Plants that cast sanitary ware lift wet, heavy pieces out of a pressure-casting frame, turn them over and set them on a conveyor. By hand this strains backs and breaks ware. The maker sells to the integrators who build such cells. They need a large six-axis industrial robot arm that stands on the floor on its own pedestal, reaches deep into the frame and works three shifts a day in clay dust and splashes, at 5 to 45 °C.

If power fails, no axis may drop, and the arm must still know its pose afterwards. The controller cabinet (400 V three-phase, with servo amplifiers) and the gripper come separately. Cells are rearranged, so a fork truck must be able to carry the arm with its pedestal. About 1,500 are needed a year.

The maker has a general machine works with cutting, forming, welding, gear making and painting. It can call on foundries, forges, moulders, heat treaters, printing bureaus and catalogue suppliers.

| Need | Target or limit |
|---|---|
| Payload, gripper included | 165 kg |
| Payload moment on the wrist | 900 N m about roll and bend, 450 N m about the flange axis |
| Reach, first axis to wrist centre | 2,655 mm |
| Height of wrist centre above floor | from 200 to 3,100 mm |
| Travel | base 330° in all; wrist bend ±110°; forearm roll and flange ±300° |
| Speeds, from the floor up | 130, 115, 125, 180, 180, 260 °/s |
| Repeatability | ±0.1 mm |
| Mass without cabinet | 1,500 kg at most |
| Floor room for the pedestal | 1,500 × 1,500 mm at most |
| Tool flange | ISO 9409-1-125-6-M10 |
| Truck forks | 150 × 60 mm, centres up to 1,000 mm |
| Safety | ISO 10218-1 |

## Design

**What the load asks of each joint**

1. **The payload weighs 1,620 N.** A wrist moment of 900 N m puts its centre 0.56 m from the bend axis. Gravity loads J2 to J5 most, while J1 mainly accelerates.

2. **Links of 1,075 and 1,300 mm give the reach.** J2 stands 312 mm ahead of J1 and leans 76° forward: 312 + 1,075 × sin 76° + 1,300 = 2,655 mm. The 1,300 is the diagonal of a 1,280 forearm set 225 above J3.

3. **A 400 mm pedestal lifts the envelope off the floor.** The wrist centre then reaches from 30 to 3,445 mm. Without it the top would be 3,045 mm, which is too low, and much of the lower reach would lie below the floor.

**Keeping weight off the elbow and shoulder**

4. **The three wrist motors sit at the elbow.** Moved to the wrist, three 11 kg motors would add 33 × 9.81 × (1.28 − 0.06) = 395 N m to J3. With the load's centre at the flange, J3 already carries an estimated 3,720 N m, of which the payload is 1,620 × 1.51 = 2,450. Its reducer is rated 3,724. Three nested shafts carry the drive forward instead, and no cable crosses J4, J5 or J6.

5. **The forearm is aluminium A356.** It is 156 high and 138 wide, with a bore that opens from 120 to 126 toward the wrist. Iron would add about 30 kg, or 190 N m at J3. Payload and wrist bring about 2,600 N m to its root. With a section modulus near 240 cm³, that is 11 MPa.

6. **A spring balancer helps J2.** At full stretch J2 sees about 8,650 N m, but its motor gives 30 × 201 × 0.8 = 4,820. A counterweight 0.6 m behind the axis would need 980 kg, which breaks the mass limit. Two nested springs of 92 N/mm together, compressed 292 mm at full lean, pull 26.8 kN on a 214 mm lever: 5,750 N m. The worst remainder, with the lower arm some 30° forward, is estimated at 4,500 N m.

7. **The lower arm is a hollow ductile-iron box.** Just below the elbow hub it thins to about 100 × 275, with walls of at least 11. Even J2's full peak of 12,000 N m would give only about 25 MPa there, so the section serves stiffness.

**Drives that do not wander**

8. **All six reducers are bought two-stage cycloidal units with their own main bearings.** A planetary gear with 3 arcminutes of play would let the flange wander 2.5 mm at 2.87 m.

| Axis | Motor | Total ratio | Rated / peak, N m | Motor speed at target |
|---|---|---|---|---|
| J1 | 30 N m | 147.6 | 3,100 / 7,800 | 3,200 rpm |
| J2 | 30 N m | 201 | 4,800 / 12,000 | 3,850 rpm |
| J3 | 30 N m | 185 | 3,724 / 9,300 | 3,850 rpm |
| J4, J5 | 12 N m | 121.5 | 1,150 / 3,000 | 3,650 rpm |
| J6 | 12 N m | 78.4 | 600 / 1,500 | 3,400 rpm |

The motors run to 4,000 rpm. On J1, the payload at 2.87 m has 1,360 kg m². Reaching 130°/s in 1 s takes 3,100 N m for it and about as much again for the stretched arm, within the peak of 7,800.

9. **J2's joint holds by friction.** It has 27 M12 screws on a 216 circle. At peak each carries 12,000 / 0.108 / 27 = 4.1 kN, against about 10 kN of grip.

10. **The long J6 shaft needs a steady bush.** It is 15 mm thick and turns at 2,120 rpm. Hinged only at its ends, 980 mm apart, it would whirl near 1,900. A bronze bush at mid-length halves the span.

11. **The J4 and J5 shafts have 0.5 mm of end float.** Some 750 mm of aluminium outgrows steel by about 0.3 mm when 40 K warmer.

**Cables, floor and forks**

12. **The looms rise through the centre of J1.** The 26 mm power loom and 21 mm signal loom lie side by side in a 75 mm pipe, with 690 mm of free length to take the twist. A loop outside the base would sweep the cell. Eight rubber-lined clamps guide them between the base and the elbow. About 3 kg of loom at 3 g pulls some 100 N on a clamp.

13. **Eight gussets spread the pedestal to 1,310 mm.** Eight M20 anchors sit inside the column and are reached through two 110 mm hand holes.

14. **Four fork pockets bolt to the base.** They are 168 × 88 inside, on 960 mm centres. A quarter of the weight, 3,260 N, acts 218 mm from the bar's screws. Across the two holes the 20 mm bar sees 164 MPa, hence S355.

**How the pieces are made at 1,500 a year**

- Turret, arm, elbow, wrist and balancer bodies: sand-cast ductile iron with cored rooms, milled at their seats. The base is grey iron.
- Forearm, hand, connector box, motor covers and gear cover: sand-cast aluminium. The box and the J3 motor cover taper 1.2° to leave the mould.
- Pedestal: laser-cut plate and sawn tube, welded, with dowel holes reamed afterwards.
- Spur gears: 16MnCr5, hobbed and case-hardened, with ground bores. Flanks stay as hobbed, except J1's if they are ground to close its play.
- Shafts and pins: 42CrMo4, turned or sawn to length, ground at their seats.
- Brackets and clamps: laser-cut and, where needed, bent. Liners are moulded NBR.
- Bought: motors with brakes and absolute encoders, reducers, mitre gears, bearings, seals, sockets and cells.

**Order of assembly and service**

1. Weld the pedestal.
2. Fit the J1 reducer and centre gear in the turret, then the base with its cable pipe, then the J1 motor.
3. Add the J2 reducer, its motor and the lower arm.
4. Build wrist, shafts and forearm on the bench, join them to the elbow with its J3 reducer and motor, add the wrist motors and the J3 motor cover, and hang the elbow on the arm.
5. Bolt on the cheek, then lay and clamp the looms. Close the balancer in a press and pin it with the arm upright.
6. Fit the wrist motor cover and the connector panel, then bolt the robot to the pedestal and add the fork pockets.

The wrist motor cover lifts off upward. Gear rooms have M10 × 1 plugs, balancer pins have nipples, and the cells change from outside.

**Where the design stands**

| Target | Verdict |
|---|---|
| 165 kg | To be tested with the load's centre at the flange: J3 has only 4 N m to spare, on estimated masses. Missed at full stretch with the centre 340 mm further out: J3 needs about 4,270 N m, and J2 about 5,050 with the lower arm some 30° forward. J3 must get a reducer of the same ratio rated above 4,270 N m, which its motor can drive only if the estimated masses hold (30 × 185 × 0.8 = 4,440). The balancer's rod pin must move up the lower arm, with springs for the longer stroke, to take at least 250 N m more off J2 there. Stiffer springs alone would overload J2 with the arm 60° back, where they already push it forward with 22.6 kN × 213 mm = 4,800 N m. The larger reducer's extra weight comes on top for J2 and has to be worked out, and both joints' sums must be repeated with weighed parts. |
| Wrist moments | Met by motors and reducers: 1,150 and 600 N m rated, for 900 and 450. Life of the mitre gears to be tested |
| Reach, heights | Met: 2,655; 30 to 3,445 mm |
| Travel | Met: 370°, of which the J1 stops must leave 330°; ±125°; ±360°. Cable life to be tested |
| Speeds | Met by motor speed, but not shown under load: lifting at J2's worst takes 4,500 × 2.01 / 0.8 = 11,300 W from a 5 kW motor. Its short-time torque at 3,850 rpm has to be checked; acceleration to be tested |
| ±0.1 mm | To be tested. Each J1 tooth is 0.1 thin, so the pair has 0.2 mm of play: 0.2 / 123 / 36 × 2,870 = 0.13 mm at the flange. The mitres have no adjustment either. J1 must get ground flanks or a motor seat that shifts, and the play of all gears and reducers has to be added up. |
| Mass | Met as drawn: 1,330 kg of 1,500, estimated. The changes named in this table come on top and have to be added |
| Floor room | Met: 1,310 × 1,310 mm |
| Tool flange | Met: six M10 on a 125 circle, 80 pilot, 10 dowel hole |
| Truck forks | Met in size. Lifting to be tested: the pockets share the weight equally only with the arm folded so that it balances. The bars must grow to 35 mm, and their screws to M16 × 60, so that two pockets can carry it all: 2 × 164 × (20 / 35)² = 107 MPa, for some 12 kg more. The folded pose for carrying has to be worked out. |
| Power failure | Brakes on all axes, and cells keep the encoder count. The brakes' torque isn't specified yet: at the motor J2 needs at least 5,050 / 201 = 25 N m and J3 4,270 / 185 = 23; holding to be tested |
| Dust, splashes, 45 °C, three shifts | To be tested. The covers also hold motor heat, so the motors' load over a cycle has to be worked out for 45 °C, as has the life of reducers, bearings and springs. The connector panel and battery lid must get gaskets, and the opening from the connector box into the base a seal round the looms, as dust can reach it through the pedestal's open hand holes. |
| ISO 10218-1 | To be assessed. J2 and J3 have buffers; the other axes rely on the controller's limits. J1 must get adjustable mechanical stops between turret and base; they may cost part of its 370° but must leave 330°. The balancer must get a warning plate: even with the arm upright its springs push with 92 × 98 = 9,000 N. |
| 1,500 a year | Suits the chosen processes; capacity to be tested |

I have yet to draw the J3 reducer, the balancer's rod pin and springs, the fork bars, the J1 stops, J1's closer gearing, the gaskets, the loom seal and the warning plate into the model below. All hold up its release: the bars, stops and plate because people work near the arm, the reducer and balancer because it can't yet carry its full load at full stretch, the rest because accuracy and sealing aren't shown.

design.py (build123d, millimetres) builds the pieces and their assembly, and ends with product, the parts list, where each made piece names the folder of its shop programs. Its other words: bodies: what moves as one, the first standing still; joins: how the copies of a body hold; joints: a tree, each at 0 in the pose drawn; loops: pins that close a linkage; couples: gears, screws, belts and cables; springs: their two ends; order: each copy with the way it comes from, and how far; show: about six seconds of the product at work; stands: false if it is held, hung or bolted down; mounted: what a wall, door or bench holds; carries: the load of its use; yearly: how many are made in a year; spec: the ratings, loads, sizes and flows of such a product; drives: what moves each axis; tools: tool points with their payload; unit: two parts of one bought reducer or screw; harnesses: wires and cables with their ends, holds and runs, cut to length; tolerances: datums, sizes and fits that matter, by piece. Part 1 of 4:

FILE: design.py
"""Six-axis handling robot, 165 kg payload, 2655 mm reach, on a welded pedestal.

Each link has its own frame, x forward, y to the left and z up when the lower arm is upright and the forearm level.
"""

from functools import cache
from math import acos, atan2, cos, degrees, hypot, pi, radians, sin, sqrt, tan
from typing import NamedTuple

from build123d import *


FRONT, BACK, LEFT, RIGHT, UP, DOWN = (1, 0, 0), (-1, 0, 0), (0, 1, 0), (0, -1, 0), (0, 0, 1), (0, 0, -1)

# ---------------------------------------------------------------- axes
PEDESTAL_H = 400
J2_X, J2_Z = 312, 670
ARM_L = 1075
ELBOW_RISE = 225
FOREARM_L = 1280
FLANGE_X = 215
POSE = {"J1": -73, "J2": 51, "J3": 7, "J4": 36, "J5": 50, "J6": 0}
# J3 runs -79 to +180 between its links; the controller counts it from the horizon and keeps it within -132 to +180, 312 in all
TRAVEL = {"J1": (-185, 185), "J2": (-60, 76), "J3": (-79, 180), "J4": (-360, 360), "J5": (-125, 125), "J6": (-360, 360)}

BASE = Pos(0, 0, PEDESTAL_H) * Rot(0, 0, 180)
TURRET = BASE * Rot(0, 0, POSE["J1"])
ARM = TURRET * Pos(J2_X, 0, J2_Z) * Rot(0, POSE["J2"], 0)
ELBOW = ARM * Pos(0, 0, ARM_L) * Rot(0, -POSE["J3"], 0)
FOREARM = ELBOW * Pos(0, 0, ELBOW_RISE)
WRIST = FOREARM * Pos(FOREARM_L, 0, 0) * Rot(POSE["J4"], 0, 0)
HAND = WRIST * Rot(0, -POSE["J5"], 0)
TOOL = HAND * Rot(POSE["J6"], 0, 0)

# ---------------------------------------------------------------- house standards
# Cap screws are class 12.9, tightened to torque on thread locker. The faces round gear rooms close on flange sealant, which has no thickness here
DRAFT = 1.2
LEAD_IN = 0.8
PRESS = 0.03  # interference of a pressed seat
SLIP = 0.04  # clearance of a pilot, taken off the spigot
SEAT_PLAY = 0.08  # a milled seat is this much over the size of the bought reducer's spigot
DRILL_POINT = 140
PITCH = {4: 0.7, 5: 0.8, 6: 1, 8: 1.25, 10: 1.5, 12: 1.75, 16: 2, 20: 2.5, 24: 3}
CLEAR = {4: 4.5, 5: 5.5, 6: 6.6, 8: 9, 10: 11, 12: 13.5, 16: 17.5, 20: 22}
PLAIN_WASHER = {6: (12, 1.6), 10: (20, 2)}  # ISO 7089: diameter, thickness
HEAD = {4: (7, 3), 5: (8.5, 4), 6: (10, 5), 8: (13, 6), 10: (16, 8), 12: (18, 10), 16: (24, 14), 20: (30, 17)}  # ISO 4762: head, socket
KEY = {15: (5, 5, 3), 20: (6, 6, 3.5), 24: (8, 7, 4), 30: (6, 4, 2.5), 35: (10, 8, 5), 50: (6, 6, 3.5)}  # DIN 6885 by shaft: width, height, seat; tubes take a low key
MODULE, BACKLASH = 2, 0.1


class Cut(NamedTuple):
    """Like holes that open toward `out`; steps are (diameter, depth) from the mouth."""
    kind: str
    places: list
    out: tuple
    steps: tuple
    pitch: float = 0
    point: float = DRILL_POINT


class Panel(NamedTuple):
    """A flat of bent sheet. Holes are (x, y, d); a flange is (from, to, angle, Panel), lies left of its edge and has its origin at `from`."""
    corners: list
    holes: tuple = ()
    flanges: tuple = ()
    windows: tuple = ()


def bored(at, out, *steps):
    return Cut("bored", [at], out, steps)


def sunk(at, out, d, depth):
    return Cut("sunk", [at], out, ((d, depth),))


def grooved(at, out, d, width):
    return Cut("grooved", [at], out, ((d, width),))


def drilled(places, out, *steps):
    return Cut("drilled", places, out, steps)


def bolted(places, out, size, depth, head=0):
    """Clearance holes for cap screws, counterbored `head` deep."""
    return drilled(places, out, *([(HEAD[size][0] + 2, head)] if head else []), (CLEAR[size], depth + 1))


def tapped(places, out, size, depth, pitch=0):
    pitch = pitch or PITCH[size]
    return Cut("tapped", places, out, ((size, depth), (round(size - pitch, 1), depth + 2 * pitch)), pitch)


def reamed(places, out, d, depth):
    return Cut("reamed", places, out, ((d, depth), (d - 0.3, depth + 1.5)))


def port(places, out, depth):
    """M10 x 1 grease ports, drilled on into the gear room."""
    return Cut("tapped", places, out, ((10, 11), (9, depth)), 1)


def facing(at, out):
    """A frame at `at` whose z axis is `out`."""
    return Location(Plane(at, x_dir=Vector(0, 0, 1).cross(Vector(out)) * out[0] if out[0] else FRONT, z_dir=out))


def polar(r, angle):
    return r * cos(radians(angle)), r * sin(radians(angle))


def spaced(count, start=None):
    return [(180 / count if start is None else start) + 360 * k / count for k in range(count)]


def circle_of(frame, d, angles, z=0):
    return [tuple((frame * Pos(*polar(d / 2, a), z)).position) for a in angles]


def under(cut, depth):
    """The places of a cut, `depth` further in."""
    return [tuple(Vector(at) - Vector(cut.out) * depth) for at in cut.places]


def seats(cut, depth=None):
    """Where the heads of a cut's screws bear."""
    head = cut.steps[0][1] if cut.kind == "drilled" and len(cut.steps) > 1 else 0
    return [facing(at, cut.out) for at in under(cut, head if depth is None else depth)]


def oblong(x0, x1, y0, y1, r=0):
    return [(x0, y0, r), (x1, y0, r), (x1, y1, r), (x0, y1, r)]


def outline(corners):
    """A face through corners (x, y) or (x, y, radius)."""
    clockwise = sum(a[0] * b[1] - a[1] * b[0] for a, b in zip(corners, [*corners[1:], corners[0]])) < 0
    with BuildSketch() as sketch:
        with BuildLine():
            Polyline(*[c[:2] for c in corners[::-1 if clockwise else 1]], close=True)
        make_face()
        for x, y, r in [c for c in corners if len(c) > 2 and c[2]]:
            fillet(sketch.vertices().sort_by_distance((x, y, 0))[0], r)
    face = sketch.face()
    return face if face.normal_at().Z > 0 else -face


def turned(profile, frame=Location()):
    """A solid of revolution about the frame's z axis, through (r, z) or (r, z, radius)."""
    with BuildPart() as part:
        revolve(Plane.XZ * outline(profile), Axis.Z)
    return frame * part.solid()


def stepped(*steps, lead=LEAD_IN):
    """The profile of a shaft or, with a negative lead, a bore: z, d, z, d, ... z, with a lead-in at both ends."""
    points = [(d / 2, z) for k, d in enumerate(steps[1::2]) for z in (steps[2 * k], steps[2 * k + 2])]
    (r0, z0), (r1, z1) = points[0], points[-1]
    return [(r0 - lead, z0), (r0, z0 + abs(lead)), *points[1:-1], (r1, z1 - abs(lead)), (r1 - lead, z1)] if lead else points


def spindle(outside, inside=None):
    return turned(outside + (inside[::-1] if inside else [(0, outside[-1][1]), (0, outside[0][1])]))


def ring(bore, d, z0, z1):
    return turned(oblong(bore / 2, d / 2, z0, z1))


def boss(at, out, d, length, edge=0):
    """A drafted round boss whose top lies at `at`."""
    return turned([(0, 0), (d / 2, 0, edge), (d / 2 + length * tan(radians(2)), -length), (0, -length)], facing(at, out))


def side(y):
    """The plane of (x, z) outlines; its normal points to the right."""
    return Plane.XZ.offset(-y)


def drafted(corners, parting, above, below=0, edges=(0, 0)):
    """A cast block that tapers both ways from its parting plane, with its two rims rounded."""
    face = parting * outline(corners)
    with BuildPart() as part:
        for height, way, edge in ((above, 1, edges[0]), (below, -1, edges[1])):
            if height:
                extrude(face if way > 0 else -face, height, taper=DRAFT)
            if edge:
                fillet(part.faces().sort_by(Axis((0, 0, 0), parting.z_dir * way))[-1].edges(), edge)
    return part.solid()


def cutter(cut):
    """The room of one hole: bores have a lead-in at each step, drilled holes a point."""
    profile, top = [(0, 0)], 0
    for d, depth in cut.steps:
        profile += [(d / 2 + LEAD_IN, -top), (d / 2, -top - LEAD_IN)] if cut.kind == "bored" else [(d / 2, -top)]
        profile.append((d / 2, -depth))
        top = depth
    point = 0 if cut.kind in ("bored", "sunk", "grooved") else d / 2 / tan(radians(cut.point / 2))
    return turned(profile + [(0, -top - point)])


def holes(cuts):
    return [facing(at, cut.out) * tool for cut in cuts for tool in [cutter(cut)] for at in cut.places]


def flat(panel):
    with BuildSketch() as sketch:
        add(outline(panel.corners))
        for window in panel.windows:
            add(outline(window), mode=Mode.SUBTRACT)
        for x, y, d in panel.holes:
            with Locations((x, y)):
                Circle(d / 2, mode=Mode.SUBTRACT)
    return sketch.face()


def along_edge(a, b):
    return Pos(*a) * Rot(0, 0, degrees(atan2(b[1] - a[1], b[0] - a[0]))), hypot(b[0] - a[0], b[1] - a[1])


def past_bend(a, b, angle, t):
    """The frame of the flange that is bent up on the edge from a to b."""
    centre = 2 * t if angle > 0 else -t
    return along_edge(a, b)[0] * Pos(0, 0, centre) * Rot(angle, 0, 0) * Pos(0, 0, -centre)


def folded(panel, t, frame=Location()):
    """The flats and bends of a sheet piece; the inside radius is one thickness."""
    solids = [frame * Solid.extrude(flat(panel), (0, 0, t))]
    for a, b, angle, flange in panel.flanges:
        edge, length = along_edge(a, b)
        centre = 2 * t if angle > 0 else -t
        bend = Solid.revolve(Plane.XZ * outline(oblong(0, length, 0, t)), abs(angle), Axis((0, 0, centre), FRONT if angle > 0 else BACK))
        solids += [frame * edge * bend, *folded(flange, t, frame * past_bend(a, b, angle, t))]
    return solids


def key_at(d, z):
    """Where a key lies in the +x side of a shaft of diameter d."""
    return Location(Plane((d / 2 - KEY[d][2], 0, z), x_dir=UP, z_dir=FRONT))


def keyway_top(d):
    return d / 2 + KEY[d][1] - KEY[d][2] + 0.3


def keyway(d, z0, z1):
    return Pos(0, -KEY[d][0] / 2, z0) * Solid.make_box(keyway_top(d), KEY[d][0], z1 - z0)


def tooth_flank(module, teeth, backlash):
    """(radius, half angle of the tooth) at the root and at the start, middle and tip of a 20 degree involute."""
    pitch = module * teeth / 2
    base, root, tip = pitch * cos(radians(20)), pitch - 1.25 * module, pitch + module
    involute = lambda r: tan(acos(base / r)) - acos(base / r)
    half = lambda r: degrees((pi * module / 2 - backlash) / 2 / pitch + involute(pitch) - involute(max(r, base)))
    start = max(base, root)
    return [(r, half(r)) for r in (root, start, (3 * start + 2 * tip) / 5, tip)]


def toothed(teeth):
    """The section of a spur gear, with a tooth on +x."""
    flank = tooth_flank(MODULE, teeth, BACKLASH)
    edges = []
    for a in spaced(teeth, 0):
        rise, fall = [polar(r, a - h) for r, h in flank], [polar(r, a + h) for r, h in flank]
        edges += [Edge.make_three_point_arc(*rise[1:]), Edge.make_line(rise[3], fall[3]), Edge.make_three_point_arc(*fall[1:])]
        edges.append(Edge.make_line(fall[0], polar(flank[0][0], a + 360 / teeth - flank[0][1])))
        if flank[1][0] > flank[0][0]:
            edges += [Edge.make_line(*rise[:2]), Edge.make_line(*fall[:2])]
    return Face(Wire(edges))


def meshing(teeth, mate_teeth, bearing):
    """The turn of a gear that lies at `bearing` from an unturned mate."""
    return Rot(0, 0, bearing + 180 + 180 / teeth + bearing * mate_teeth / teeth)


# ---------------------------------------------------------------- standard parts
B6802, B7202, B6806, B6906, B6006, B16010, B6910, B6820, NA4908 = (15, 24, 5), (15, 35, 11), (30, 42, 7), (30, 47, 9), (30, 55, 13), (50, 80, 10), (50, 72, 12), (100, 125, 13), (40, 62, 22)
HK1512, AXK1528, AS1528 = (15, 21, 12), (15, 28, 2), (15, 28, 1)
PIPE_SEAL, HAND_SEAL = (85, 105, 12), (50, 65, 8)
BUFFER_D, BUFFER_L, BUFFER_SUNK = 44, 50, 17
CORD = 2.5
PLUG_L, PLUG_PROUD = 8, 1.5


@cache
def make_screw(size, length):
    head, socket = HEAD[size]
    with BuildPart() as screw:
        add(spindle(stepped(-length, size, 0, head, size, lead=0.5)))
        with BuildSketch(Plane.XY.offset(size)):
            RegularPolygon(socket / 2, 6, major_radius=False)
        extrude(amount=-0.55 * size, mode=Mode.SUBTRACT)
    return screw.part


@cache
def make_washer(bore, d, t):
    with BuildPart() as washer:
        add(ring(bore, d, 0, t))
    return washer.part


@cache
def make_dowel(d, length):
    with BuildPart() as dowel:
        add(spindle(stepped(0, d + 0.012, length)))  # m6
    return dowel.part


def make_diamond_pin(d, length):
    """The half that stands out is relieved along x, so that it locates across the line to the round dowel only."""
    with BuildPart() as pin:
        add(spindle(stepped(0, d + 0.012, length / 2, d - 0.02, length)))  # m6, f7
        with BuildSketch(Plane.XY.offset(length)):
            Circle(d)
            Polygon((0.3 * d, 0), (d / 10, 0.55 * d), (-d / 10, 0.55 * d), (-0.3 * d, 0), (-d / 10, -0.55 * d), (d / 10, -0.55 * d), mode=Mode.SUBTRACT)
        extrude(amount=-length / 2, mode=Mode.SUBTRACT)
    return pin.part


def make_nut(size, flats, height, collar=0):
    with BuildPart() as nut:
        with BuildSketch():
            RegularPolygon(flats / 2, 6, major_radius=False)
            Circle(size / 2, mode=Mode.SUBTRACT)
        extrude(amount=height)
        if collar:
            add(turned([(size / 2, height), (0.47 * flats, height), (0.4 * flats, collar), (size / 2, collar)]))
    return nut.part


def make_stud(size, length):
    with BuildPart() as stud:
        add(spindle(stepped(-length, size, 0, lead=0.6)))
        with BuildSketch():
            RegularPolygon(size / 4, 6, major_radius=False)
        extrude(amount=-0.6 * size, mode=Mode.SUBTRACT)
    return stud.part


@cache
def make_key(d, length):
    with BuildPart() as key:
        with BuildSketch():
            SlotOverall(length, KEY[d][0])
        extrude(amount=KEY[d][1])
    return key.part


@cache
def make_circlip(bore, d, t):
    with BuildPart() as clip:
        add(ring(bore, d, 0, t))
        Box(d, bore / 5, 4 * t, align=(Align.MAX, Align.CENTER, Align.CENTER), mode=Mode.SUBTRACT)
    return clip.part


def seat_grip(bore):
    """The interference of a bearing's k5 and N7 seats, drawn on its rings."""
    return 0.011 if bore <= 30 else 0.024


@cache
def make_inner_ring(size):
    bore, d, width = size
    with BuildPart() as inner:
        add(spindle(stepped(0, bore + 0.32 * (d - bore), width, lead=0), stepped(0, bore - seat_grip(bore), width, lead=-0.5)))
        if size == NA4908:
            add(facing((0, 0, width / 2), FRONT) * ring(0, 3, 0, d), mode=Mode.SUBTRACT)
    return inner.part


@cache
def make_outer_ring(size):
    bore, d, width = size
    with BuildPart() as outer:
        add(spindle(stepped(0, d + seat_grip(bore), width, lead=0.3), stepped(0, bore + 0.32 * (d - bore) + 0.1, width, lead=-0.6)))
    return outer.part


@cache
def make_needle_bearing(size):
    bore, d, width = size
    with BuildPart() as cup:
        add(spindle(stepped(0, d + PRESS, width), stepped(0, bore + SLIP, width, lead=-0.5)))
    return cup.part


@cache
def make_lip_seal(size):
    r, rim, w = size[0] / 2, size[1] / 2 + 0.1, size[2]
    with BuildPart() as seal:
        add(turned([(r + 1.5, 0), (rim, 0), (rim, w), (rim - 1.5, w), (rim - 1.5, 0.3 * w), (r + 2.5, 0.3 * w), (r + 2.5, 0.9 * w), (r - 0.4, 0.7 * w)]))
    return seal.part


@cache
def make_o_ring(spigot):
    with BuildPart() as o_ring:
        Torus(spigot / 2 - 0.3 * CORD, CORD / 2)
    return o_ring.part


def o_ring_groove(spigot, z):
    return ring(spigot - 1.6 * CORD, spigot + 1, z - 0.65 * CORD, z + 0.65 * CORD)


@cache
def make_grease_plug():
    with BuildPart() as plug:
        add(spindle(stepped(PLUG_PROUD - PLUG_L, 10, PLUG_PROUD, lead=0.5)))  # DIN 906; its taper seals in the thread, and is drawn straight
        with BuildSketch(Plane.XY.offset(PLUG_PROUD)):
            RegularPolygon(2.5, 6, major_radius=False)
        extrude(amount=-4, mode=Mode.SUBTRACT)
    return plug.part


@cache
def make_grease_nipple():
    with BuildPart() as nipple:
        add(turned([(1, -5.5), (5, -5.5), (5, 2), (2.4, 6), (2.4, 7), (3.25, 8.5), (2.2, 10.5), (1, 10.5)]))
        with BuildSketch():
            RegularPolygon(5.5, 6, major_radius=False)
        extrude(amount=3.5)
    return nipple.part


@cache
def make_buffer():
    with BuildPart() as buffer:
        add(spindle(stepped(0, BUFFER_D, BUFFER_L, lead=2), stepped(0, CLEAR[16], BUFFER_L - BUFFER_SUNK, 26, BUFFER_L, lead=0)))
    return buffer.part


# ---------------------------------------------------------------- servo motors, bought
class Motor(NamedTuple):
    """The flange lies on z = 0 and the shaft points up."""
    square: float
    flange: float
    body: float
    length: float
    cap: float
    pilot: float
    bolt_circle: float
    bolt: int
    shaft: int
    shaft_end: float
    key: float
    end_thread: int
    power: tuple  # the sockets' mouths
    signal: tuple
    plug_way: tuple
    bevel: float = 0  # of the rear end shield


LARGE = Motor(174, 18, 262, 320, 112, 114.3, 200, 12, 35, 44, 28, 10, (105, 0, -228), (76, 0, -292), FRONT)
SMALL = Motor(130, 14, 150, 174, 68, 110, 145, 8, 24, 36, 22, 8, (80, 14, -120), (80, -16, -120), UP, 16)
PILOT_L, SHAFT_SHOULDER = 8, 9


def motor_bolts(frame, m):
    return circle_of(frame, m.bolt_circle, spaced(4))


def motor_screws(m):
    return [facing((*polar(m.bolt_circle / 2, a), -m.flange), DOWN) for a in spaced(4)]


@cache
def make_motor_housing(m):
    with BuildPart() as housing:
        with BuildSketch():
            Rectangle(m.square, m.square)
            Circle(m.square * 2 / 3, mode=Mode.INTERSECT)
            with PolarLocations(m.bolt_circle / 2, 4, 45):
                Circle(CLEAR[m.bolt] / 2, mode=Mode.SUBTRACT)
        extrude(amount=-m.flange)
        with BuildSketch():
            RegularPolygon(m.square / 2 - 1, 8, major_radius=False, rotation=22.5)
        extrude(amount=-m.body)
        if m.bevel:
            chamfer(housing.faces().sort_by(Axis.Z)[0].edges(), m.bevel)
        add(spindle(stepped(-1, m.pilot - SLIP, PILOT_L)))
        add(o_ring_groove(m.pilot, PILOT_L / 2), mode=Mode.SUBTRACT)
        if m.plug_way == UP:
            extrude(Plane.XY.offset(-m.body) * outline(oblong(m.square / 3, m.power[0] + 13, -28, 27, 12)), m.body + m.power[2] - 6)
            add(facing(m.signal, UP) * ring(0, 17, -8, 0))
        add(facing(m.power, m.plug_way) * ring(0, 23, -20, 0))
        add(spindle(stepped(-m.body, m.shaft + 8, 4 - m.body, 2 * m.shaft + 10, 18 - m.body, m.square - 16, -18, 2 * m.shaft + 10, -4, m.shaft + 6.2, PILOT_L, lead=0)), mode=Mode.SUBTRACT)
    return housing.part


@cache
def make_motor_winding(m):
    with BuildPart() as winding:
        with BuildSketch(Plane.XY.offset(-18)):
            Circle(m.square / 2 - 8)
            Circle(m.square / 4 + 0.5, mode=Mode.SUBTRACT)
            with PolarLocations(0.3 * m.square, 12):
                Rectangle(0.14 * m.square, 3, mode=Mode.SUBTRACT)
        extrude(amount=70 - m.body)
    return winding.part


@cache
def make_motor_rotor(m):
    with BuildPart() as rotor:
        add(spindle(stepped(-m.body - 12, m.cap / 2, -m.body - 10, m.shaft + 6, 56 - m.body, m.square / 2, -22, m.shaft + 6, SHAFT_SHOULDER, m.shaft, m.shaft_end, lead=0.5)))
        add(key_at(m.shaft, (SHAFT_SHOULDER + m.shaft_end) / 2) * make_key(m.shaft, m.key))
        add(ring(0, m.end_thread, m.shaft_end - 26, m.shaft_end), mode=Mode.SUBTRACT)
    return rotor.part


@cache
def make_motor_bearing(m):
    with BuildPart() as bearing:
        add(ring(m.shaft + 6.06, 2 * m.shaft + 10, -18, -4))
    return bearing.part


@cache
def make_motor_brake(m):
    with BuildPart() as brake:
        add(spindle(stepped(18 - m.body, m.square - 24, 38 - m.body, m.square - 40, 42 - m.body, m.square - 24, 48 - m.body), stepped(18 - m.body, m.shaft + 6.4, 48 - m.body, lead=0)))
    return brake.part


@cache
def make_encoder_cap(m):
    with BuildPart() as cap:
        with BuildSketch(Plane.XY.offset(-m.body)):
            RegularPolygon(m.cap / 2, 8, major_radius=False, rotation=22.5)
        extrude(amount=m.body - m.length)
        chamfer(cap.faces().sort_by(Axis.Z)[0].edges(), 4)
        if m.plug_way == FRONT:
            add(facing(m.signal, FRONT) * ring(0, 17, -22, 0))
        add(ring(0, m.cap - 8, 6 - m.length, -m.body), mode=Mode.SUBTRACT)
    return cap.part


@cache
def make_encoder_board(m):
    with BuildPart() as board:
        add(ring(0, m.cap - 8, -m.body - 15.6, -m.body - 14))
        with Locations((0, 0, -m.body - 16.5)), PolarLocations(m.cap / 4, 3):
            Box(12, 12, 2)
    return board.part


# ---------------------------------------------------------------- cycloidal reducers, bought
class Reducer(NamedTuple):
    """The carrier's face lies on z = 0 and the input is on top."""
    d: float
    spigot: float
    carrier: float
    levels: tuple  # where the case begins, its flange begins and ends, its spigot ends, and the planet gears end
    case_bolts: tuple  # circle, count, thread, counterbore
    carrier_bolts: tuple  # circle, count in each of three groups, angle between them, thread
    sun: float
    through: bool = False  # the carrier's screws pass through its posts


RV1 = Reducer(444, 380, 310, (22, 22, 110, 120, 130), (410, 24, 12, 18), (260, 5, 16, 16), 110)
RV2 = Reducer(325, 276, 244, (16, 50, 90, 110, 128), (300, 20, 12, 0), (216, 9, 11.5, 12), 25)
RV3 = Reducer(295, 246, 214, (16, 42, 75, 92, 108), (270, 16, 12, 0), (180, 7, 13.5, 12), 23)
RV4 = Reducer(228, 180, 156, (22, 22, 54, 68, 80), (204, 16, 10, 11), (124, 3, 19, 10), 48, True)
RV5 = Reducer(228, 180, 156, (22, 22, 54, 68, 80), (204, 12, 10, 11), (124, 3, 24, 10), 36)
RV6 = Reducer(184, 140, 110, (11, 11, 33, 49, 60), (162, 8, 8, 9), (96, 6, 20, 6), 28)
CRANKS, POSTS = spaced(3, 90), spaced(3, 30)
END_CAP = 28, 7  # closes the centre bore of the J5 and J6 carriers, through which an anvil backs the input shaft while its mitre gear is pressed on
RING_PINS, CRANK_THROW = 40, 1
GREASE_R, GREASE_ANGLE = 140, 72  # the way through the carrier of J1


def carrier_angles(rv):
    _, count, step, _ = rv.carrier_bolts
    return [a + step * (k - (count - 1) / 2) for a in POSTS for k in range(count)]


def carrier_bolts(frame, rv, z=0):
    return circle_of(frame, rv.carrier_bolts[0], carrier_angles(rv), z)


def case_bolts(frame, rv):
    return circle_of(frame, rv.case_bolts[0], spaced(rv.case_bolts[1]), rv.levels[2])


def case_screws(rv):
    return [facing((*polar(rv.case_bolts[0] / 2, a), rv.levels[1] + rv.case_bolts[3]), DOWN) for a in spaced(rv.case_bolts[1])]


def inside_of(rv):
    """The case's bore, a main bearing's width, and where the room of the discs begins and ends."""
    width = round(0.14 * rv.levels[3])
    return round(0.4 * rv.carrier + 0.6 * rv.spigot), width, rv.levels[0] + 5 + width, rv.levels[3] - width


def posts(rv, play):
    r0, r1 = max(rv.sun / 2 + 0.1 * rv.carrier, 0.19 * rv.carrier) - play, 0.47 * rv.carrier + play
    return [outline([(*polar(r0, a - 14 - play), 3), (*polar(r1, a - 27 - play), 3), (*polar(r1, a), 3), (*polar(r1, a + 27 + play), 3), (*polar(r0, a + 14 + play), 3)]) for a in POSTS]


def make_reducer_case(rv):
    lip, flange, seat, end, _ = rv.levels
    bore, _, z0, z1 = inside_of(rv)
    circle, count, size, head = rv.case_bolts
    with BuildPart() as case:
        add(spindle(stepped(lip, rv.spigot - SLIP, end), stepped(lip, bore, end, lead=0)))
        add(spindle(stepped(flange, rv.d, seat), stepped(flange, bore, seat, lead=0)))
        add(o_ring_groove(rv.spigot, seat + 5), mode=Mode.SUBTRACT)
        with BuildSketch(Plane.XY.offset(z0)):
            with PolarLocations(bore / 2, RING_PINS, 180 / RING_PINS):
                Circle(rv.carrier / 70)
        extrude(amount=z1 - z0)
        add(holes([bolted(circle_of(Location(), circle, spaced(count), flange), DOWN, size, seat - flange, head)]), mode=Mode.SUBTRACT)
    return case.part


def make_reducer_carrier(rv):
    _, _, z0, z1 = inside_of(rv)
    size, end = rv.carrier_bolts[3], rv.levels[3]
    with BuildPart() as carrier:
        add(spindle(stepped(0, rv.carrier - SLIP, z0)))
        extrude([Pos(0, 0, z0) * post for post in posts(rv, 0)], z1 - z0)
        add(ring(0, rv.carrier - SLIP, z1, end))
        add(ring(0, rv.sun + 0.1, 0 if rv in (RV1, RV4) else z0, end), mode=Mode.SUBTRACT)
        add([Pos(*polar(0.3 * rv.carrier, a)) * ring(0, 0.12 * rv.carrier, 0, end) for a in CRANKS], mode=Mode.SUBTRACT)
        hole = ring(0, CLEAR[size], 0, end) if rv.through else ring(0, size, 0, 2.2 * size)
        add([Pos(at) * hole for at in carrier_bolts(Location(), rv)], mode=Mode.SUBTRACT)
        if rv == RV1:
            add(Pos(*polar(GREASE_R, GREASE_ANGLE)) * ring(0, 8, 0, z0), mode=Mode.SUBTRACT)
        if rv in (RV5, RV6):
            add(spindle(stepped(0, END_CAP[0], z0, lead=-LEAD_IN)), mode=Mode.SUBTRACT)
    return carrier.part


def make_end_cap():
    rim, w = END_CAP[0] / 2 + 0.1, END_CAP[1]
    with BuildPart() as cap:
        add(turned([(0, 0), (rim, 0), (rim, w), (rim - 1.5, w), (rim - 1.5, 1.5), (0, 1.5)]))
    return cap.part


@cache
def make_cycloid_disc(rv):
    bore, _, z0, z1 = inside_of(rv)
    r = bore / 2 - rv.carrier / 70 - CRANK_THROW - 0.2  # the lobes are drawn clear of the pins
    with BuildPart() as disc:
        with BuildSketch():
            Circle(r)
            with PolarLocations(r + rv.carrier / 70, RING_PINS - 1):
                Circle(rv.carrier / 36, mode=Mode.SUBTRACT)
            Circle(rv.sun / 2 + 3, mode=Mode.SUBTRACT)
            with PolarLocations(0.3 * rv.carrier, 3, CRANKS[0]):
                Circle(0.08 * rv.carrier, mode=Mode.SUBTRACT)
            add(posts(rv, 3), mode=Mode.SUBTRACT)
        extrude(amount=(z1 - z0) / 2 - 1)
    return disc.part


@cache
def make_crankshaft(rv):
    _, _, z0, z1 = inside_of(rv)
    with BuildPart() as crank:
        add(spindle(stepped(8, 0.12 * rv.carrier, rv.levels[3] + 2, 0.6 * rv.carrier - rv.sun - 0.4, rv.levels[4])))
        add([at * ring(0, 0.16 * rv.carrier, 0, (z1 - z0) / 2 - 1) for at in disc_places(rv)])
    return crank.part


@cache
def make_main_bearing(rv):
    bore, width, _, _ = inside_of(rv)
    with BuildPart() as bearing:
        add(ring(rv.carrier + SLIP, bore, 0, width))
    return bearing.part


def make_reducer_seal(rv):
    with BuildPart() as seal:
        add(Pos(0, 0, rv.levels[0]) * make_lip_seal((rv.carrier - SLIP, inside_of(rv)[0], 5)))
    return seal.part


def disc_places(rv):
    _, _, z0, z1 = inside_of(rv)
    return [Pos(CRANK_THROW, 0, z0 + 0.5), Pos(-CRANK_THROW, 0, (z0 + z1) / 2 + 0.5)]


def crank_places(rv):
    return [Pos(*polar(0.3 * rv.carrier, a)) for a in CRANKS]


def main_bearing_places(rv):
    _, width, z0, z1 = inside_of(rv)
    return [Pos(0, 0, z0 - width), Pos(0, 0, z1)]


def spigot_groove(rv):
    return Pos(0, 0, rv.levels[2] + 5)


def make_input_gear(rv, motor_z):
    """The input gear of J2 or J3, bored for the shaft of a motor whose flange lies at motor_z."""
    top, floor = motor_z - SHAFT_SHOULDER, motor_z - LARGE.shaft_end - 1
    with BuildPart() as gear:
        add(spindle(stepped(rv.levels[3], rv.sun, floor - 6, 54, top), stepped(rv.levels[3], CLEAR[LARGE.end_thread], floor, LARGE.shaft, top, lead=-LEAD_IN)))
        add(keyway(LARGE.shaft, floor + 2, top), mode=Mode.SUBTRACT)
    return gear.part


def make_input_bearing(rv):
    with BuildPart() as bearing:
        add(ring(0.6 * rv.sun + SLIP, rv.sun + 0.1, inside_of(rv)[3], rv.levels[3]))
    return bearing.part


# ---------------------------------------------------------------- cable clamps
LOOMS = {"Trunk liner": (26, 21), "Branch liner": (20.5, 17), "Drop liner": (16, 14)}  # the power and the signal loom to six motors, to four and to two
BUNDLE_PITCH = 28
SADDLE_T, SADDLE_W, SADDLE_H, SADDLE_L, SADDLE_SPAN = 2, 60, 29, 36, 86
LINER_L = 20
POST_T, POST_W, POST_H, POST_REACH = 5, 104, 70, 46
CLAMP_PLATE_T = 6
CLAMP_PLATE_HOLES = [(s * SADDLE_SPAN / 2, y) for s in (-1, 1) for y in (45, 90)]

SADDLE_FOOT = Panel([(0, 0), (SADDLE_L, 0), (SADDLE_L, 18, 4), (0, 18, 4)], [(SADDLE_L / 2, SADDLE_SPAN / 2 - SADDLE_W / 2 - 2 * SADDLE_T, CLEAR[5])])
SADDLE_LEG = Panel(oblong(0, SADDLE_L, 0, SADDLE_H - 3 * SADDLE_T), flanges=[((0, SADDLE_H - 3 * SADDLE_T), (SADDLE_L, SADDLE_H - 3 * SADDLE_T), 90, SADDLE_FOOT)])
SADDLE = Panel(oblong(SADDLE_T - SADDLE_W / 2, SADDLE_W / 2 - SADDLE_T, -SADDLE_L / 2, SADDLE_L / 2),
               flanges=[((s * (SADDLE_W / 2 - SADDLE_T), s * SADDLE_L / 2), (s * (SADDLE_W / 2 - SADDLE_T), -s * SADDLE_L / 2), -90, SADDLE_LEG) for s in (1, -1)])
POST_FOOT = Panel([(0, 0), (POST_W, 0), (POST_W, 28, 6), (0, 28, 6)], [(POST_W / 2 + s * 30, POST_REACH - SADDLE_L / 2 - 3 * POST_T, CLEAR[8]) for s in (-1, 1)])
POST_RISER = Panel(oblong(0, POST_W, 0, POST_H - 4 * POST_T), flanges=[((0, POST_H - 4 * POST_T), (POST_W, POST_H - 4 * POST_T), 90, POST_FOOT)])
POST = Panel([(-POST_W / 2, -SADDLE_L / 2, 6), (POST_W / 2, -SADDLE_L / 2, 6), (POST_W / 2, SADDLE_L / 2), (-POST_W / 2, SADDLE_L / 2)],
             flanges=[((-POST_W / 2, SADDLE_L / 2), (POST_W / 2, SADDLE_L / 2), -90, POST_RISER)])
CLAMP_PLATE = Panel(oblong(-POST_W / 2, POST_W / 2, -20, 102, 8), [(x, y, CLEAR[8]) for x, y in CLAMP_PLATE_HOLES])
SADDLE_SCREWS = [Pos(s * SADDLE_SPAN / 2, 0, SADDLE_T) for s in (-1, 1)]
POST_SCREWS = [Pos(s * 30, POST_REACH, POST_T - POST_H) for s in (-1, 1)]
LINER_PLACE = Pos(0, LINER_L / 2, 0) * Rot(90, 0, 0)


def saddle_threads(t):
    return tapped([(s * SADDLE_SPAN / 2, 0, t) for s in (-1, 1)], UP, 5, t + 3)


def post_feet(saddle):
    return [tuple((saddle * at * Pos(0, 0, -POST_T)).position) for at in POST_SCREWS]


def clamp_frame(at, along, out):
    """A clamp stands on z = 0 and the bundles run along y."""
    return Location(Plane(at, x_dir=Vector(along).cross(Vector(out)), z_dir=out))


@cache
def make_cable_saddle():
    with BuildPart() as saddle:
        add(folded(SADDLE, SADDLE_T))
    return saddle.part


def saddle_liner(looms):
    with BuildPart() as liner:
        with BuildSketch():
            add(outline([(SADDLE_W / 2, 0), (SADDLE_W / 2, SADDLE_H, SADDLE_T), (-SADDLE_W / 2, SADDLE_H, SADDLE_T), (-SADDLE_W / 2, 0)]))
            for s, d in zip((-1, 1), looms):
                with Locations((s * BUNDLE_PITCH / 2, 0)):
                    SlotOverall(2 * d, d, rotation=90, mode=Mode.SUBTRACT)
        extrude(amount=LINER_L)
    return liner.part


def make_trunk_liner():
    return saddle_liner(LOOMS["Trunk liner"])


def make_branch_liner():
    return saddle_liner(LOOMS["Branch liner"])


def make_drop_liner():
    return saddle_liner(LOOMS["Drop liner"])


@cache
def make_clamp_post():
    with BuildPart() as post:
        add(folded(POST, POST_T))
        add(holes([saddle_threads(POST_T)]), mode=Mode.SUBTRACT)
    return post.part


@cache
def make_clamp_plate():
    with BuildPart() as plate:
        extrude(flat(CLAMP_PLATE), CLAMP_PLATE_T)
        add(holes([saddle_threads(CLAMP_PLATE_T)]), mode=Mode.SUBTRACT)
    return plate.part


# ---------------------------------------------------------------- base
FOOT_L, FOOT_W, FOOT_T, FOOT_PAD, FOOT_RELIEF = 700, 610, 28, 34, 2
COLLAR_D, COLLAR_Z, CONE_TOP, CONE_D = 490, 206, 171, 590
J1_FACE, BASE_ROOF, BASE_WALL = 190, 160, 15
TUNNEL_W, TUNNEL_H = 270, 176
PIPE_D, PIPE_SEAT, PIPE_BORE, PIPE_TOP = 88, 85, 75, 384
BASE_BOLTS = [(sx * x, sy * y, FOOT_PAD) for x, y in ((320, 195), (180, 278)) for sx in (-1, 1) for sy in (-1, 1)]
BASE_PINS = [(s * 322, 150, 0) for s in (-1, 1)]
FORK_X, FORK_Y, FORK_L, FORK_W, FORK_H, FORK_WALL = 280, 480, 100, 180, 100, 6
FORK_BAR_FROM, FORK_BAR_T, FORK_BOLT_Y = 235, 20, 262
FORK_PLACES = [Pos(x, 0, FOOT_PAD) * Rot(0, 0, a) for x in (-FORK_X, FORK_X) for a in (0, 180)]
FORK_BOLTS = bolted([(x, FORK_BOLT_Y, FORK_BAR_T) for x in (-28, 28)], UP, 16, FORK_BAR_T)
J1_SEAT = facing((0, 0, J1_FACE), UP)
J1_BOLTS = bolted(carrier_bolts(J1_SEAT, RV1, BASE_ROOF - J1_FACE), DOWN, 16, J1_FACE - BASE_ROOF + 4)
BOX = facing((-FOOT_L / 2, 0, 106), BACK)
BOX_W, BOX_H, BOX_DEPTH, BOX_WALL, BOX_FLOOR = 490, 198, 92, 6, 10
BOX_FIXINGS = [(x, y) for x in (-120, 120) for y in (-55, 48)]
BOX_WINDOW = (-104, 104, -66, 48)
BASE_PORT_R = 252
BASE_PORT = port([(*polar(BASE_PORT_R, GREASE_ANGLE), 176)], (*polar(1, GREASE_ANGLE), 0), BASE_PORT_R - GREASE_R + 5)._replace(point=118)
BASE_CLAMP = clamp_frame((-208, 0, BASE_ROOF - POST_H), FRONT, DOWN)
BASE_CUTS = [
    bored((0, 0, COLLAR_Z), UP, (RV1.carrier + SEAT_PLAY, COLLAR_Z - J1_FACE), (PIPE_SEAT, COLLAR_Z - BASE_ROOF + 4)),
    J1_BOLTS,
    bolted(BASE_BOLTS, UP, 20, FOOT_PAD + 4),
    tapped([tuple((place * Pos(x, y, 0)).position) for place in FORK_PLACES for x, y, _ in FORK_BOLTS.places], UP, 16, FOOT_PAD + 5),
    Cut("reamed", BASE_PINS, DOWN, ((20, 20), (19.7, 20.05)), point=118),
    drilled([(*polar(GREASE_R, GREASE_ANGLE), J1_FACE)], UP, (8, 16)),
    tapped([tuple((BOX * Pos(x, y)).position) for x, y in BOX_FIXINGS], BACK, 8, 18),
    tapped(post_feet(BASE_CLAMP), DOWN, 8, 15),
]


def base_casting():
    with BuildPart() as base:
        x, y = FOOT_L / 2, FOOT_W / 2
        add(drafted([(x, y - 25), (x - 25, y), (27 - x, y), (2 - x, y - 25), (2 - x, 25 - y), (27 - x, -y), (x - 25, -y), (x, 25 - y)], Plane.XY.offset(FOOT_RELIEF), FOOT_T - FOOT_RELIEF, edges=(3, 0)))
        add(turned([(0, 5), (CONE_D / 2 + 6, 5), (CONE_D / 2 + 5, FOOT_T + 1), (CONE_D / 2 - 4, FOOT_T + 4, 8), (COLLAR_D / 2 + 1, CONE_TOP, 30), (COLLAR_D / 2, COLLAR_Z), (0, COLLAR_Z)]))
        for sx in (-1, 1):
            for sy in (-1, 1):
                add(drafted([(sx * a, sy * b, 6) for a, b in ((x - 6, 160), (x - 6, y - 28), (x - 30, y - 4), (158, y - 4), (158, 259), (230, 222), (290, 160))], Plane.XY.offset(FOOT_T - 4), FOOT_PAD - FOOT_T + 4))
                extrude(outline([(sx * a, sy * b) for a, b in ((x - 4, 134), (x - 4, y - 27), (x - 29, y - 2), (158, y - 2), (158, 259), (228, 204), (278, 134))]), FOOT_RELIEF)
        extrude(Plane.YZ.offset(-x) * outline([(-TUNNEL_W / 2 - 4, FOOT_RELIEF), (TUNNEL_W / 2 + 4, FOOT_RELIEF), (TUNNEL_W / 2, TUNNEL_H, 14), (-TUNNEL_W / 2, TUNNEL_H, 14)]), 170)
        add(drafted(oblong(260, 318, -45, 45, 12), Plane.XY.offset(20), 40, edges=(6, 0)))
        add(Rot(0, 0, GREASE_ANGLE) * drafted(oblong(230, BASE_PORT_R + 0.6, -15, 15, 4), Plane.XY.offset(140), 52, edges=(3, 0)))
        add(turned([(0, -1), (CONE_D / 2 - BASE_WALL + 4, -1), (COLLAR_D / 2 - BASE_WALL, BASE_ROOF + 8, 14), (196, BASE_ROOF + 8), (190, BASE_ROOF), (0, BASE_ROOF)]), mode=Mode.SUBTRACT)
    return base.part


def base_room():
    """The cable way from the connector box into the cone."""
    return BOX * Pos(0, 0, 10) * Solid.extrude(outline(oblong(*BOX_WINDOW, 14)), (0, 0, -160))


def make_base():
    with BuildPart() as base:
        add(base_casting())
        add(base_room(), mode=Mode.SUBTRACT)
        add(holes(BASE_CUTS + [BASE_PORT]), mode=Mode.SUBTRACT)
    return base.part


PIPE_FOOT, PIPE_O_RING_Z = BASE_ROOF - 9, (BASE_ROOF + J1_FACE) / 2
PIPE_OUTSIDE = stepped(PIPE_FOOT, PIPE_SEAT + 2 * PRESS, J1_FACE, PIPE_D, PIPE_TOP - 24, PIPE_SEAT, PIPE_TOP)
PIPE_INSIDE = stepped(PIPE_FOOT, PIPE_BORE, PIPE_TOP, lead=-3)
PIPE_GROOVES = [(83, BASE_ROOF - 2.7, BASE_ROOF), (PIPE_SEAT - 1.6 * CORD, PIPE_O_RING_Z - 0.65 * CORD, PIPE_O_RING_Z + 0.65 * CORD)]  # snap ring SW 85; O-ring


def groove_rooms(grooves):
    """Grooves in a shaft, each (diameter, from, to)."""
    return [ring(d, d + 10, z0, z1) for d, z0, z1 in grooves]


def make_cable_pipe():
    with BuildPart() as pipe:
        add(spindle(PIPE_OUTSIDE, PIPE_INSIDE))
        add(groove_rooms(PIPE_GROOVES), mode=Mode.SUBTRACT)
    return pipe.part


def make_fork_bar():
    with BuildPart() as bar:
        extrude(outline(oblong(-FORK_L / 2, FORK_L / 2, FORK_BAR_FROM, FORK_Y)), FORK_BAR_T)
        add(holes([FORK_BOLTS]), mode=Mode.SUBTRACT)
    return bar.part


def make_fork_pocket():
    with BuildPart() as pocket:
        with BuildSketch(Plane.YZ):
            RectangleRounded(FORK_W, FORK_H, 2 * FORK_WALL)
            RectangleRounded(FORK_W - 2 * FORK_WALL, FORK_H - 2 * FORK_WALL, FORK_WALL, mode=Mode.SUBTRACT)
        extrude(amount=FORK_L / 2, both=True)
    return pocket.part


# ---------------------------------------------------------------- connector box
PANEL_T = 4
PANEL_FIXINGS = [(x, s * (BOX_H / 2 - 10)) for x in (-210, -90, 90, 210) for s in (-1, 1)]
SOCKET_X, SOCKET_W, SOCKET_L, SOCKET_HOLES = 45, 35, 82, [(sx * 16, sy * 51.5) for sx in (-1, 1) for sy in (-1, 1)]  # size 16 B bulkhead housing
BATTERY_X, BATTERY_W, BATTERY_DEPTH, BATTERY_HOLES = 172, 78, 68, [(sx * 46, sy * 30) for sx in (-1, 1) for sy in (-1, 1)]
CELL_D, CELL_L, CELL_PLACES = 34.2, 61.5, [(x, y) for x in (-18.5, 18.5) for y in (-18.5, 18.5)]  # IEC R20
CONTACT_L = 4.5
EARTH_AT, PANEL_EARTH_AT = (-160, -30, BOX_FLOOR), (-130, 30, 0)
FUSE_AT, FUSE_D, FUSE_L = (94, -30), 12, 34
BOX_BOLTS = bolted([(x, y, BOX_FLOOR + 2) for x, y in BOX_FIXINGS], UP, 8, BOX_FLOOR + 5, 4)
PANEL_THREADS = tapped([(x, y, BOX_DEPTH) for x, y in PANEL_FIXINGS], UP, 6, 15)
EARTH_SEAT = drilled([(*EARTH_AT[:2], 26)], UP, (22, 4), (5, 6))
BOX_CUTS = [BOX_BOLTS, PANEL_THREADS, EARTH_SEAT, tapped(under(EARTH_SEAT, 4), UP, 6, 13)]
CONNECTOR_PANEL = Panel(oblong(-BOX_W / 2, BOX_W / 2, -BOX_H / 2, BOX_H / 2, 16), [(x, y, CLEAR[6]) for x, y in PANEL_FIXINGS] + [(*FUSE_AT, FUSE_D + 0.5)],
                        windows=[oblong(x - w / 2, x + w / 2, -h / 2, h / 2, 2) for x, w, h in ((-SOCKET_X, SOCKET_W + 1, SOCKET_L + 1), (SOCKET_X, SOCKET_W + 1, SOCKET_L + 1), (BATTERY_X, BATTERY_W + 1, BATTERY_W + 1))])
PANEL_TAPS = tapped([(s * SOCKET_X + x, y, PANEL_T) for s in (-1, 1) for x, y in SOCKET_HOLES] + [(BATTERY_X + x, y, PANEL_T) for x, y in BATTERY_HOLES], UP, 4, PANEL_T + 2)
PANEL_CUTS = [PANEL_TAPS, tapped([(*PANEL_EARTH_AT[:2], PANEL_T)], UP, 4, PANEL_T + 2)]
PANEL = BOX * Pos(0, 0, BOX_DEPTH)
BATTERY = PANEL * Pos(BATTERY_X, 0, PANEL_T)


def connector_box_casting():
    x, y = BOX_W / 2, BOX_H / 2
    with BuildPart() as box:
        add(drafted(oblong(-x, x, -y, y, 16), Plane.XY.offset(BOX_DEPTH), 0, BOX_DEPTH - 3, (0, 6)))
        extrude(outline(oblong(-TUNNEL_W / 2, TUNNEL_W / 2, -80, 66, 12)), 4)
        add(drafted(oblong(BOX_WALL - x, x - BOX_WALL, BOX_WALL - y, y - BOX_WALL, 10), Plane.XY.offset(BOX_DEPTH), 0, BOX_DEPTH - BOX_FLOOR, (0, 5)), mode=Mode.SUBTRACT)
        for u, v in PANEL_FIXINGS:
            add(Pos(u, v) * Rot(0, 0, 0 if v > 0 else 180) * drafted([(-8.5, -8.5, 7), (8.5, -8.5, 7), (8.5, 7.5), (-8.5, 7.5)], Plane.XY.offset(BOX_FLOOR - 1), BOX_DEPTH - BOX_FLOOR + 1))
            fillet(box.edges(Select.NEW), 3)
        add(boss((*EARTH_AT[:2], 24), UP, 18, 16))
        fillet(box.edges(Select.NEW), 3)
        add(drafted(oblong(*BOX_WINDOW, 14), Plane.XY.offset(BOX_FLOOR + 1), 0, BOX_FLOOR + 2), mode=Mode.SUBTRACT)
    return box.part


def make_connector_box():
    with BuildPart() as box:
        add(connector_box_casting())
        add(holes(BOX_CUTS), mode=Mode.SUBTRACT)
    return box.part


def make_connector_panel():
    with BuildPart() as panel:
        extrude(flat(CONNECTOR_PANEL), PANEL_T)
        add(holes(PANEL_CUTS), mode=Mode.SUBTRACT)
    return panel.part


@cache
def make_multipole_socket():
    with BuildPart() as socket:
        extrude(flat(Panel(oblong(-22, 22, -57, 57, 4), [(x, y, CLEAR[4]) for x, y in SOCKET_HOLES])), 4)
        extrude(outline(oblong(-21.5, 21.5, -46.5, 46.5, 4)), 29)
        extrude(outline(oblong(-SOCKET_W / 2, SOCKET_W / 2, -SOCKET_L / 2, SOCKET_L / 2, 2)), -6)
        extrude(Plane.XY.offset(12) * outline(oblong(-17, 17, -41, 41, 2)), 20, mode=Mode.SUBTRACT)
        with Locations((0, 0, 16)), GridLocations(7, 7.5, 4, 10):
            Cylinder(1.25, 8)  # pins, so that the live cable has the shrouded contacts
    return socket.part


def make_fuse_holder():
    with BuildPart() as holder:
        add(spindle(stepped(-FUSE_L, FUSE_D - 1.5, -12, FUSE_D, 0, 16, 2, 13, 5, lead=0.5)))
        with Locations((0, 0, 5)):
            Box(10, 1.5, 3, mode=Mode.SUBTRACT)
    return holder.part


def make_battery_case():
    with BuildPart() as case:
        extrude(flat(Panel(oblong(-52, 52, -44, 44, 5), [(x, y, CLEAR[4]) for x, y in BATTERY_HOLES])), 4)
        extrude(outline(oblong(-BATTERY_W / 2, BATTERY_W / 2, -BATTERY_W / 2, BATTERY_W / 2, 4)), 4 - BATTERY_DEPTH)
        add([Pos(*at) * ring(0, CELL_D + 0.4, 4 - CELL_L - CONTACT_L, 4) for at in CELL_PLACES] + [ring(0, 4, -8, 4)], mode=Mode.SUBTRACT)
    return case.part


def make_battery_lid():
    with BuildPart() as lid:
        extrude(flat(Panel(oblong(-40, 40, -40, 40, 6), [(0, 0, CLEAR[4])])), 4)
    return lid.part


@cache
def make_contact_spring():
    with BuildPart() as contact:
        add(turned([(CELL_D / 2 - 1, 0), (CELL_D / 2 + 0.2, 0), (CELL_D / 2 + 0.2, 0.5), (4, CONTACT_L), (2, CONTACT_L)]))
    return contact.part


@cache
def make_cell():
    with BuildPart() as cell:
        add(spindle(stepped(0, CELL_D, CELL_L - 1.5, 9, CELL_L, lead=0.5)))
    return cell.part


# ---------------------------------------------------------------- pedestal
TOP_L, TOP_W, TOP_T = 700, 680, 25
COLUMN_D, COLUMN_WALL = 560, 10
ANCHOR_RING_D, ANCHOR_RING_BORE, ANCHOR_CIRCLE, ANCHOR_RING_T = 580, 390, 460, 20  # eight M20 floor anchors inside the column
HAND_HOLES = [drilled([(*polar(COLUMN_D / 2, a), 150)], out, (110, 30)) for a, out in ((0, FRONT), (90, LEFT))]  # a spanner reaches the anchors through them
GUSSET_T, GUSSET_Y, GUSSET_TIP = 12, 185, 655
GUSSET_ROOT = sqrt((COLUMN_D / 2) ** 2 - (GUSSET_Y - GUSSET_T / 2) ** 2)
GUSSET_STEP = sqrt((ANCHOR_RING_D / 2) ** 2 - (GUSSET_Y - GUSSET_T / 2) ** 2) + 1
GUSSET = Panel([(GUSSET_ROOT, ANCHOR_RING_T), (GUSSET_STEP, ANCHOR_RING_T), (GUSSET_STEP, 0), (GUSSET_TIP, 0), (GUSSET_TIP, 8), (TOP_W / 2 - 3, PEDESTAL_H - TOP_T), (GUSSET_ROOT, PEDESTAL_H - TOP_T)])
GUSSET_PLACES = [Rot(0, 0, a) * Pos(0, y + GUSSET_T / 2, 0) * Rot(90, 0, 0) for a in spaced(4, 0) for y in (-GUSSET_Y, GUSSET_Y)]
PEDESTAL_TOP = Panel(oblong(-TOP_L / 2, TOP_L / 2, -TOP_W / 2, TOP_W / 2, 10), [(0, 0, ANCHOR_CIRCLE + 50)])
PEDESTAL_CUTS = [tapped([(x, y, TOP_T) for x, y, _ in BASE_BOLTS], UP, 20, TOP_T + 6), Cut("reamed", [(x, y, TOP_T) for x, y, _ in BASE_PINS], UP, ((20, 16), (19.7, 16.05)), point=118)]


def make_anchor_ring():
    with BuildPart() as foot:
        with BuildSketch():
            Circle(ANCHOR_RING_D / 2)
            Circle(ANCHOR_RING_BORE / 2, mode=Mode.SUBTRACT)
            with PolarLocations(ANCHOR_CIRCLE / 2, 8):
                Circle(CLEAR[20] / 2, mode=Mode.SUBTRACT)
        extrude(amount=ANCHOR_RING_T)
    return foot.part


def make_column():
    with BuildPart() as column:
        add(ring(COLUMN_D - 2 * COLUMN_WALL, COLUMN_D, ANCHOR_RING_T, PEDESTAL_H - TOP_T))
        add(holes(HAND_HOLES), mode=Mode.SUBTRACT)
    return column.part


def make_gusset():
    with BuildPart() as gusset:
        extrude(flat(GUSSET), GUSSET_T)
    return gusset.part


def make_pedestal_top():
    with BuildPart() as top:
        extrude(flat(PEDESTAL_TOP), TOP_T)
        add(holes(PEDESTAL_CUTS), mode=Mode.SUBTRACT)
    return top.part


# ---------------------------------------------------------------- turret and cheek
TABLE_Z, TABLE_TOP, TABLE_LEFT, TABLE_RIGHT = 300, 368, 240, -292
CENTRE_GEAR_TEETH, J1_PINION_TEETH = 123, 30
J1_MOTOR_Y, J1_MOTOR_Z = -MODULE * (CENTRE_GEAR_TEETH + J1_PINION_TEETH) / 2, 392
J1_MOTOR = facing((0, J1_MOTOR_Y, J1_MOTOR_Z), DOWN)
CENTRE_BEARING_Z, CENTRE_BOSS_Z, POST_PAD_Z = 348, 378, 372
DRUM_D, J2_FACE, J2_MOTOR_Y = 354, 250, -12
J2_SEAT = facing((0, J2_FACE, 0), RIGHT)
J2_CASE = Pos(J2_X, 0, J2_Z) * J2_SEAT
J2_MOTOR = facing((J2_X, J2_MOTOR_Y, J2_Z), LEFT) * Rot(0, 0, 90)

DRUM_FACE = J2_FACE - RV2.levels[2]
J2_BUFFER_R, J2_BUFFER_ANGLE = 207, 64
PIVOT_X, PIVOT_Z, BALANCER_Y, TRUNNION = -305, 632, 190, 152
PIN_D, PIN_HEAD, PIN_HEAD_T, PIN_SHANK, PIN_CIRCLE = 50, 100, 10, 61, 76
CHEEK_FACE, CHEEK_T, CHEEK_BOLT_Z = 400, 24, 346
OUTER_PIVOT = facing((PIVOT_X, BALANCER_Y + TRUNNION + PIN_SHANK, PIVOT_Z), LEFT)
INNER_PIVOT = facing((PIVOT_X, BALANCER_Y - TRUNNION - PIN_SHANK, PIVOT_Z), RIGHT)
CHEEK_BOLT_X = [x + 26 * k for x in (68, -186) for k in (-1, 0, 1)]
CHEEK_DOWELS = [(x, TABLE_LEFT, CHEEK_BOLT_Z) for x in (16, -134)]
TURRET_CLAMP = clamp_frame((48, 150, POST_PAD_Z + POST_H), LEFT, UP)
TABLE_CLAMP = clamp_frame((158, -76, POST_PAD_Z), (*polar(1, -58), 0), UP)
TURRET_PORTS = [port([(J2_X + x, -6, J2_Z + z) for x, z in (polar(142, 90), polar(142, -25))], RIGHT, 30), port([(-75, 120, POST_PAD_Z)], UP, 26)]
TURRET_CUTS = [
    bored((0, 0, TABLE_Z), DOWN, (RV1.spigot + SEAT_PLAY, 12)),
    bored((0, 0, CENTRE_BEARING_Z - 1), DOWN, (B6820[1], B6820[2] + 1), (112, B6820[2] + 3)),
    tapped(case_bolts(J1_SEAT, RV1), DOWN, 12, 24),
    bored((0, J1_MOTOR_Y, J1_MOTOR_Z), UP, (LARGE.pilot, PILOT_L + 2)),
    tapped(motor_bolts(J1_MOTOR, LARGE), UP, 12, 21),
    bored((0, 0, CENTRE_BOSS_Z + 3), UP, (PIPE_SEAL[1], PIPE_SEAL[2] + 3), (PIPE_D + 4, 22)),
    tapped(post_feet(TURRET_CLAMP), UP, 8, 15),
    tapped(circle_of(TABLE_CLAMP, SADDLE_SPAN, (0, 180)), UP, 5, 10),
    bored((J2_X, DRUM_FACE, J2_Z), LEFT, (RV2.spigot + SEAT_PLAY, 22)),
    tapped(case_bolts(J2_CASE, RV2), LEFT, 12, 24),
    tapped([(x, TABLE_LEFT, CHEEK_BOLT_Z) for x in CHEEK_BOLT_X], LEFT, 12, 24),
    Cut("reamed", CHEEK_DOWELS, LEFT, ((16, 16), (15.7, 16.05)), point=118),
    bored((J2_X, J2_MOTOR_Y, J2_Z), RIGHT, (LARGE.pilot, PILOT_L + 2)),
    tapped(motor_bolts(J2_MOTOR, LARGE), RIGHT, 12, 21),
    bored(tuple(INNER_PIVOT.position), RIGHT, (PIN_D, PIN_SHANK - 2)),
    tapped(circle_of(INNER_PIVOT, PIN_CIRCLE, spaced(4)), RIGHT, 6, 15),
    tapped([(s * x, TABLE_RIGHT, CHEEK_BOLT_Z) for s in (-1, 1) for x in (107.5, 132.5, 157.5)], RIGHT, 12, 20),
    *TURRET_PORTS,
]


def stop_lug(angle, way):
    """The outline of a lug on the shoulder drum that the buffer meets at `angle`."""
    corners = [(160, 0), (232, 0, 6), (232, 18 * way, 10), (150, 70 * way)]
    return [(J2_X + x * cos(radians(angle)) - y * sin(radians(angle)), J2_Z + x * sin(radians(angle)) + y * cos(radians(angle)), *r) for x, y, *r in corners]


def turret_casting():
    with BuildPart() as turret:
        plan = [(325, 0), (300, 150, 30), (135, TABLE_LEFT), (-240, TABLE_LEFT), (-271, 0), (-262, -90, 60), (-182, TABLE_RIGHT), (182, TABLE_RIGHT), (240, -110, 200), (322, -22, 20)]
        extrude(Plane.XY.offset(TABLE_Z + 3) * outline(plan), 80)
        extrude(Plane.YZ * outline([(-300, TABLE_Z), (250, TABLE_Z), (250, TABLE_TOP - 5), (0, TABLE_TOP), (-300, TABLE_TOP - 6)]), 400, both=True, mode=Mode.INTERSECT)
        add(ring(0, RV1.d, TABLE_Z, TABLE_Z + 4))
        add(drafted([(150, 340), (318, 340), (330, 500), (J2_X, J2_Z), (138, J2_Z)], side(0), 6, 125, (3, 14)))
        add(turned([(0, -6), (DRUM_D / 2 + 2, -6), (DRUM_D / 2 + 3, 0), (DRUM_D / 2, DRUM_FACE, 4), (0, DRUM_FACE)], facing((J2_X, 0, J2_Z), LEFT)))
        extrude(side(J2_MOTOR_Y) * Pos(J2_X, J2_Z) * outline(oblong(-90, 90, -90, 90, 16)), -8, taper=-5)
        for angle, way in ((J2_BUFFER_ANGLE - TRAVEL["J2"][0] + 8, 1), (J2_BUFFER_ANGLE - TRAVEL["J2"][1] - 8, -1)):
            add(drafted(stop_lug(angle, way), side(0), 0, DRUM_FACE - 6))
        add(drafted([(-268, 340), (-105, 340), (-112, 420, 60), (-290, 775, 54), (-374, 610, 54), (-268, 450, 80)], side(0), 19, 34, (6, 6)))
        add(boss(tuple(INNER_PIVOT.position), RIGHT, PIN_HEAD, 23))
        extrude(side(-60) * outline([(-96, 340), (96, 340), (96, J1_MOTOR_Z + 8), (-96, J1_MOTOR_Z + 8)]), 186, taper=DRAFT)
        extrude(Plane.XY.offset(J1_MOTOR_Z) * outline(oblong(-100, 100, -250, -50)), 10, mode=Mode.SUBTRACT)
        add(turned([(0, 350), (88, 350), (70, CENTRE_BOSS_Z, 4), (0, CENTRE_BOSS_Z)]))
        extrude(Plane.XY.offset(350) * outline([(-98, 0), (60, 0), (92, -124), (216, -122, 6), (219, 0), (104, 30), (98, 216, 12), (-92, 216, 12)]), POST_PAD_Z - 350)
        add(drafted([(186, 380, 30), (284, 380, 30), (290, 468, 30), (186, 506, 30)], side(126), 90, 0, (16, 0)), mode=Mode.SUBTRACT)
    return turret.part


def turret_rooms():
    """The cored pockets under the table, which is solid under the column, and the gear rooms of J1 and J2."""
    with BuildPart() as rooms:
        for pocket in ([(-100, 206), (-228, 206, 8), (-249, 40, 4), (-100, 40)],
                       [(-70, -262, 6), (-176, -262, 8), (-236, -110, 4), (-70, -110)], [(70, -262, 6), (174, -262, 8), (212, -140, 4), (70, -140)]):
            extrude(Plane.XY.offset(TABLE_Z) * outline(pocket), 48)
        add(ring(0, RV1.d + 4, 0, TABLE_TOP), mode=Mode.SUBTRACT)
        add(turned([(0, 290), (186, 290), (186, 320), (172, 322), (168, 351, 6), (78, 351), (76, 347), (40, 347), (40, 390), (0, 390)]))
        add(Pos(0, J1_MOTOR_Y) * spindle(stepped(318, 76, 372, 104, J1_MOTOR_Z + 10, lead=0)))
        add(turned([(0, -20), (52, -20), (52, 20), (156, 20, 10), (156, 108, 8), (134, 122), (134, DRUM_FACE + 10), (0, DRUM_FACE + 10)], facing((J2_X, 0, J2_Z), LEFT)))
    return rooms.part


def make_turret():
    with BuildPart() as turret:
        add(turret_casting())
        add(turret_rooms(), mode=Mode.SUBTRACT)
        add(holes(TURRET_CUTS), mode=Mode.SUBTRACT)
    return turret.part
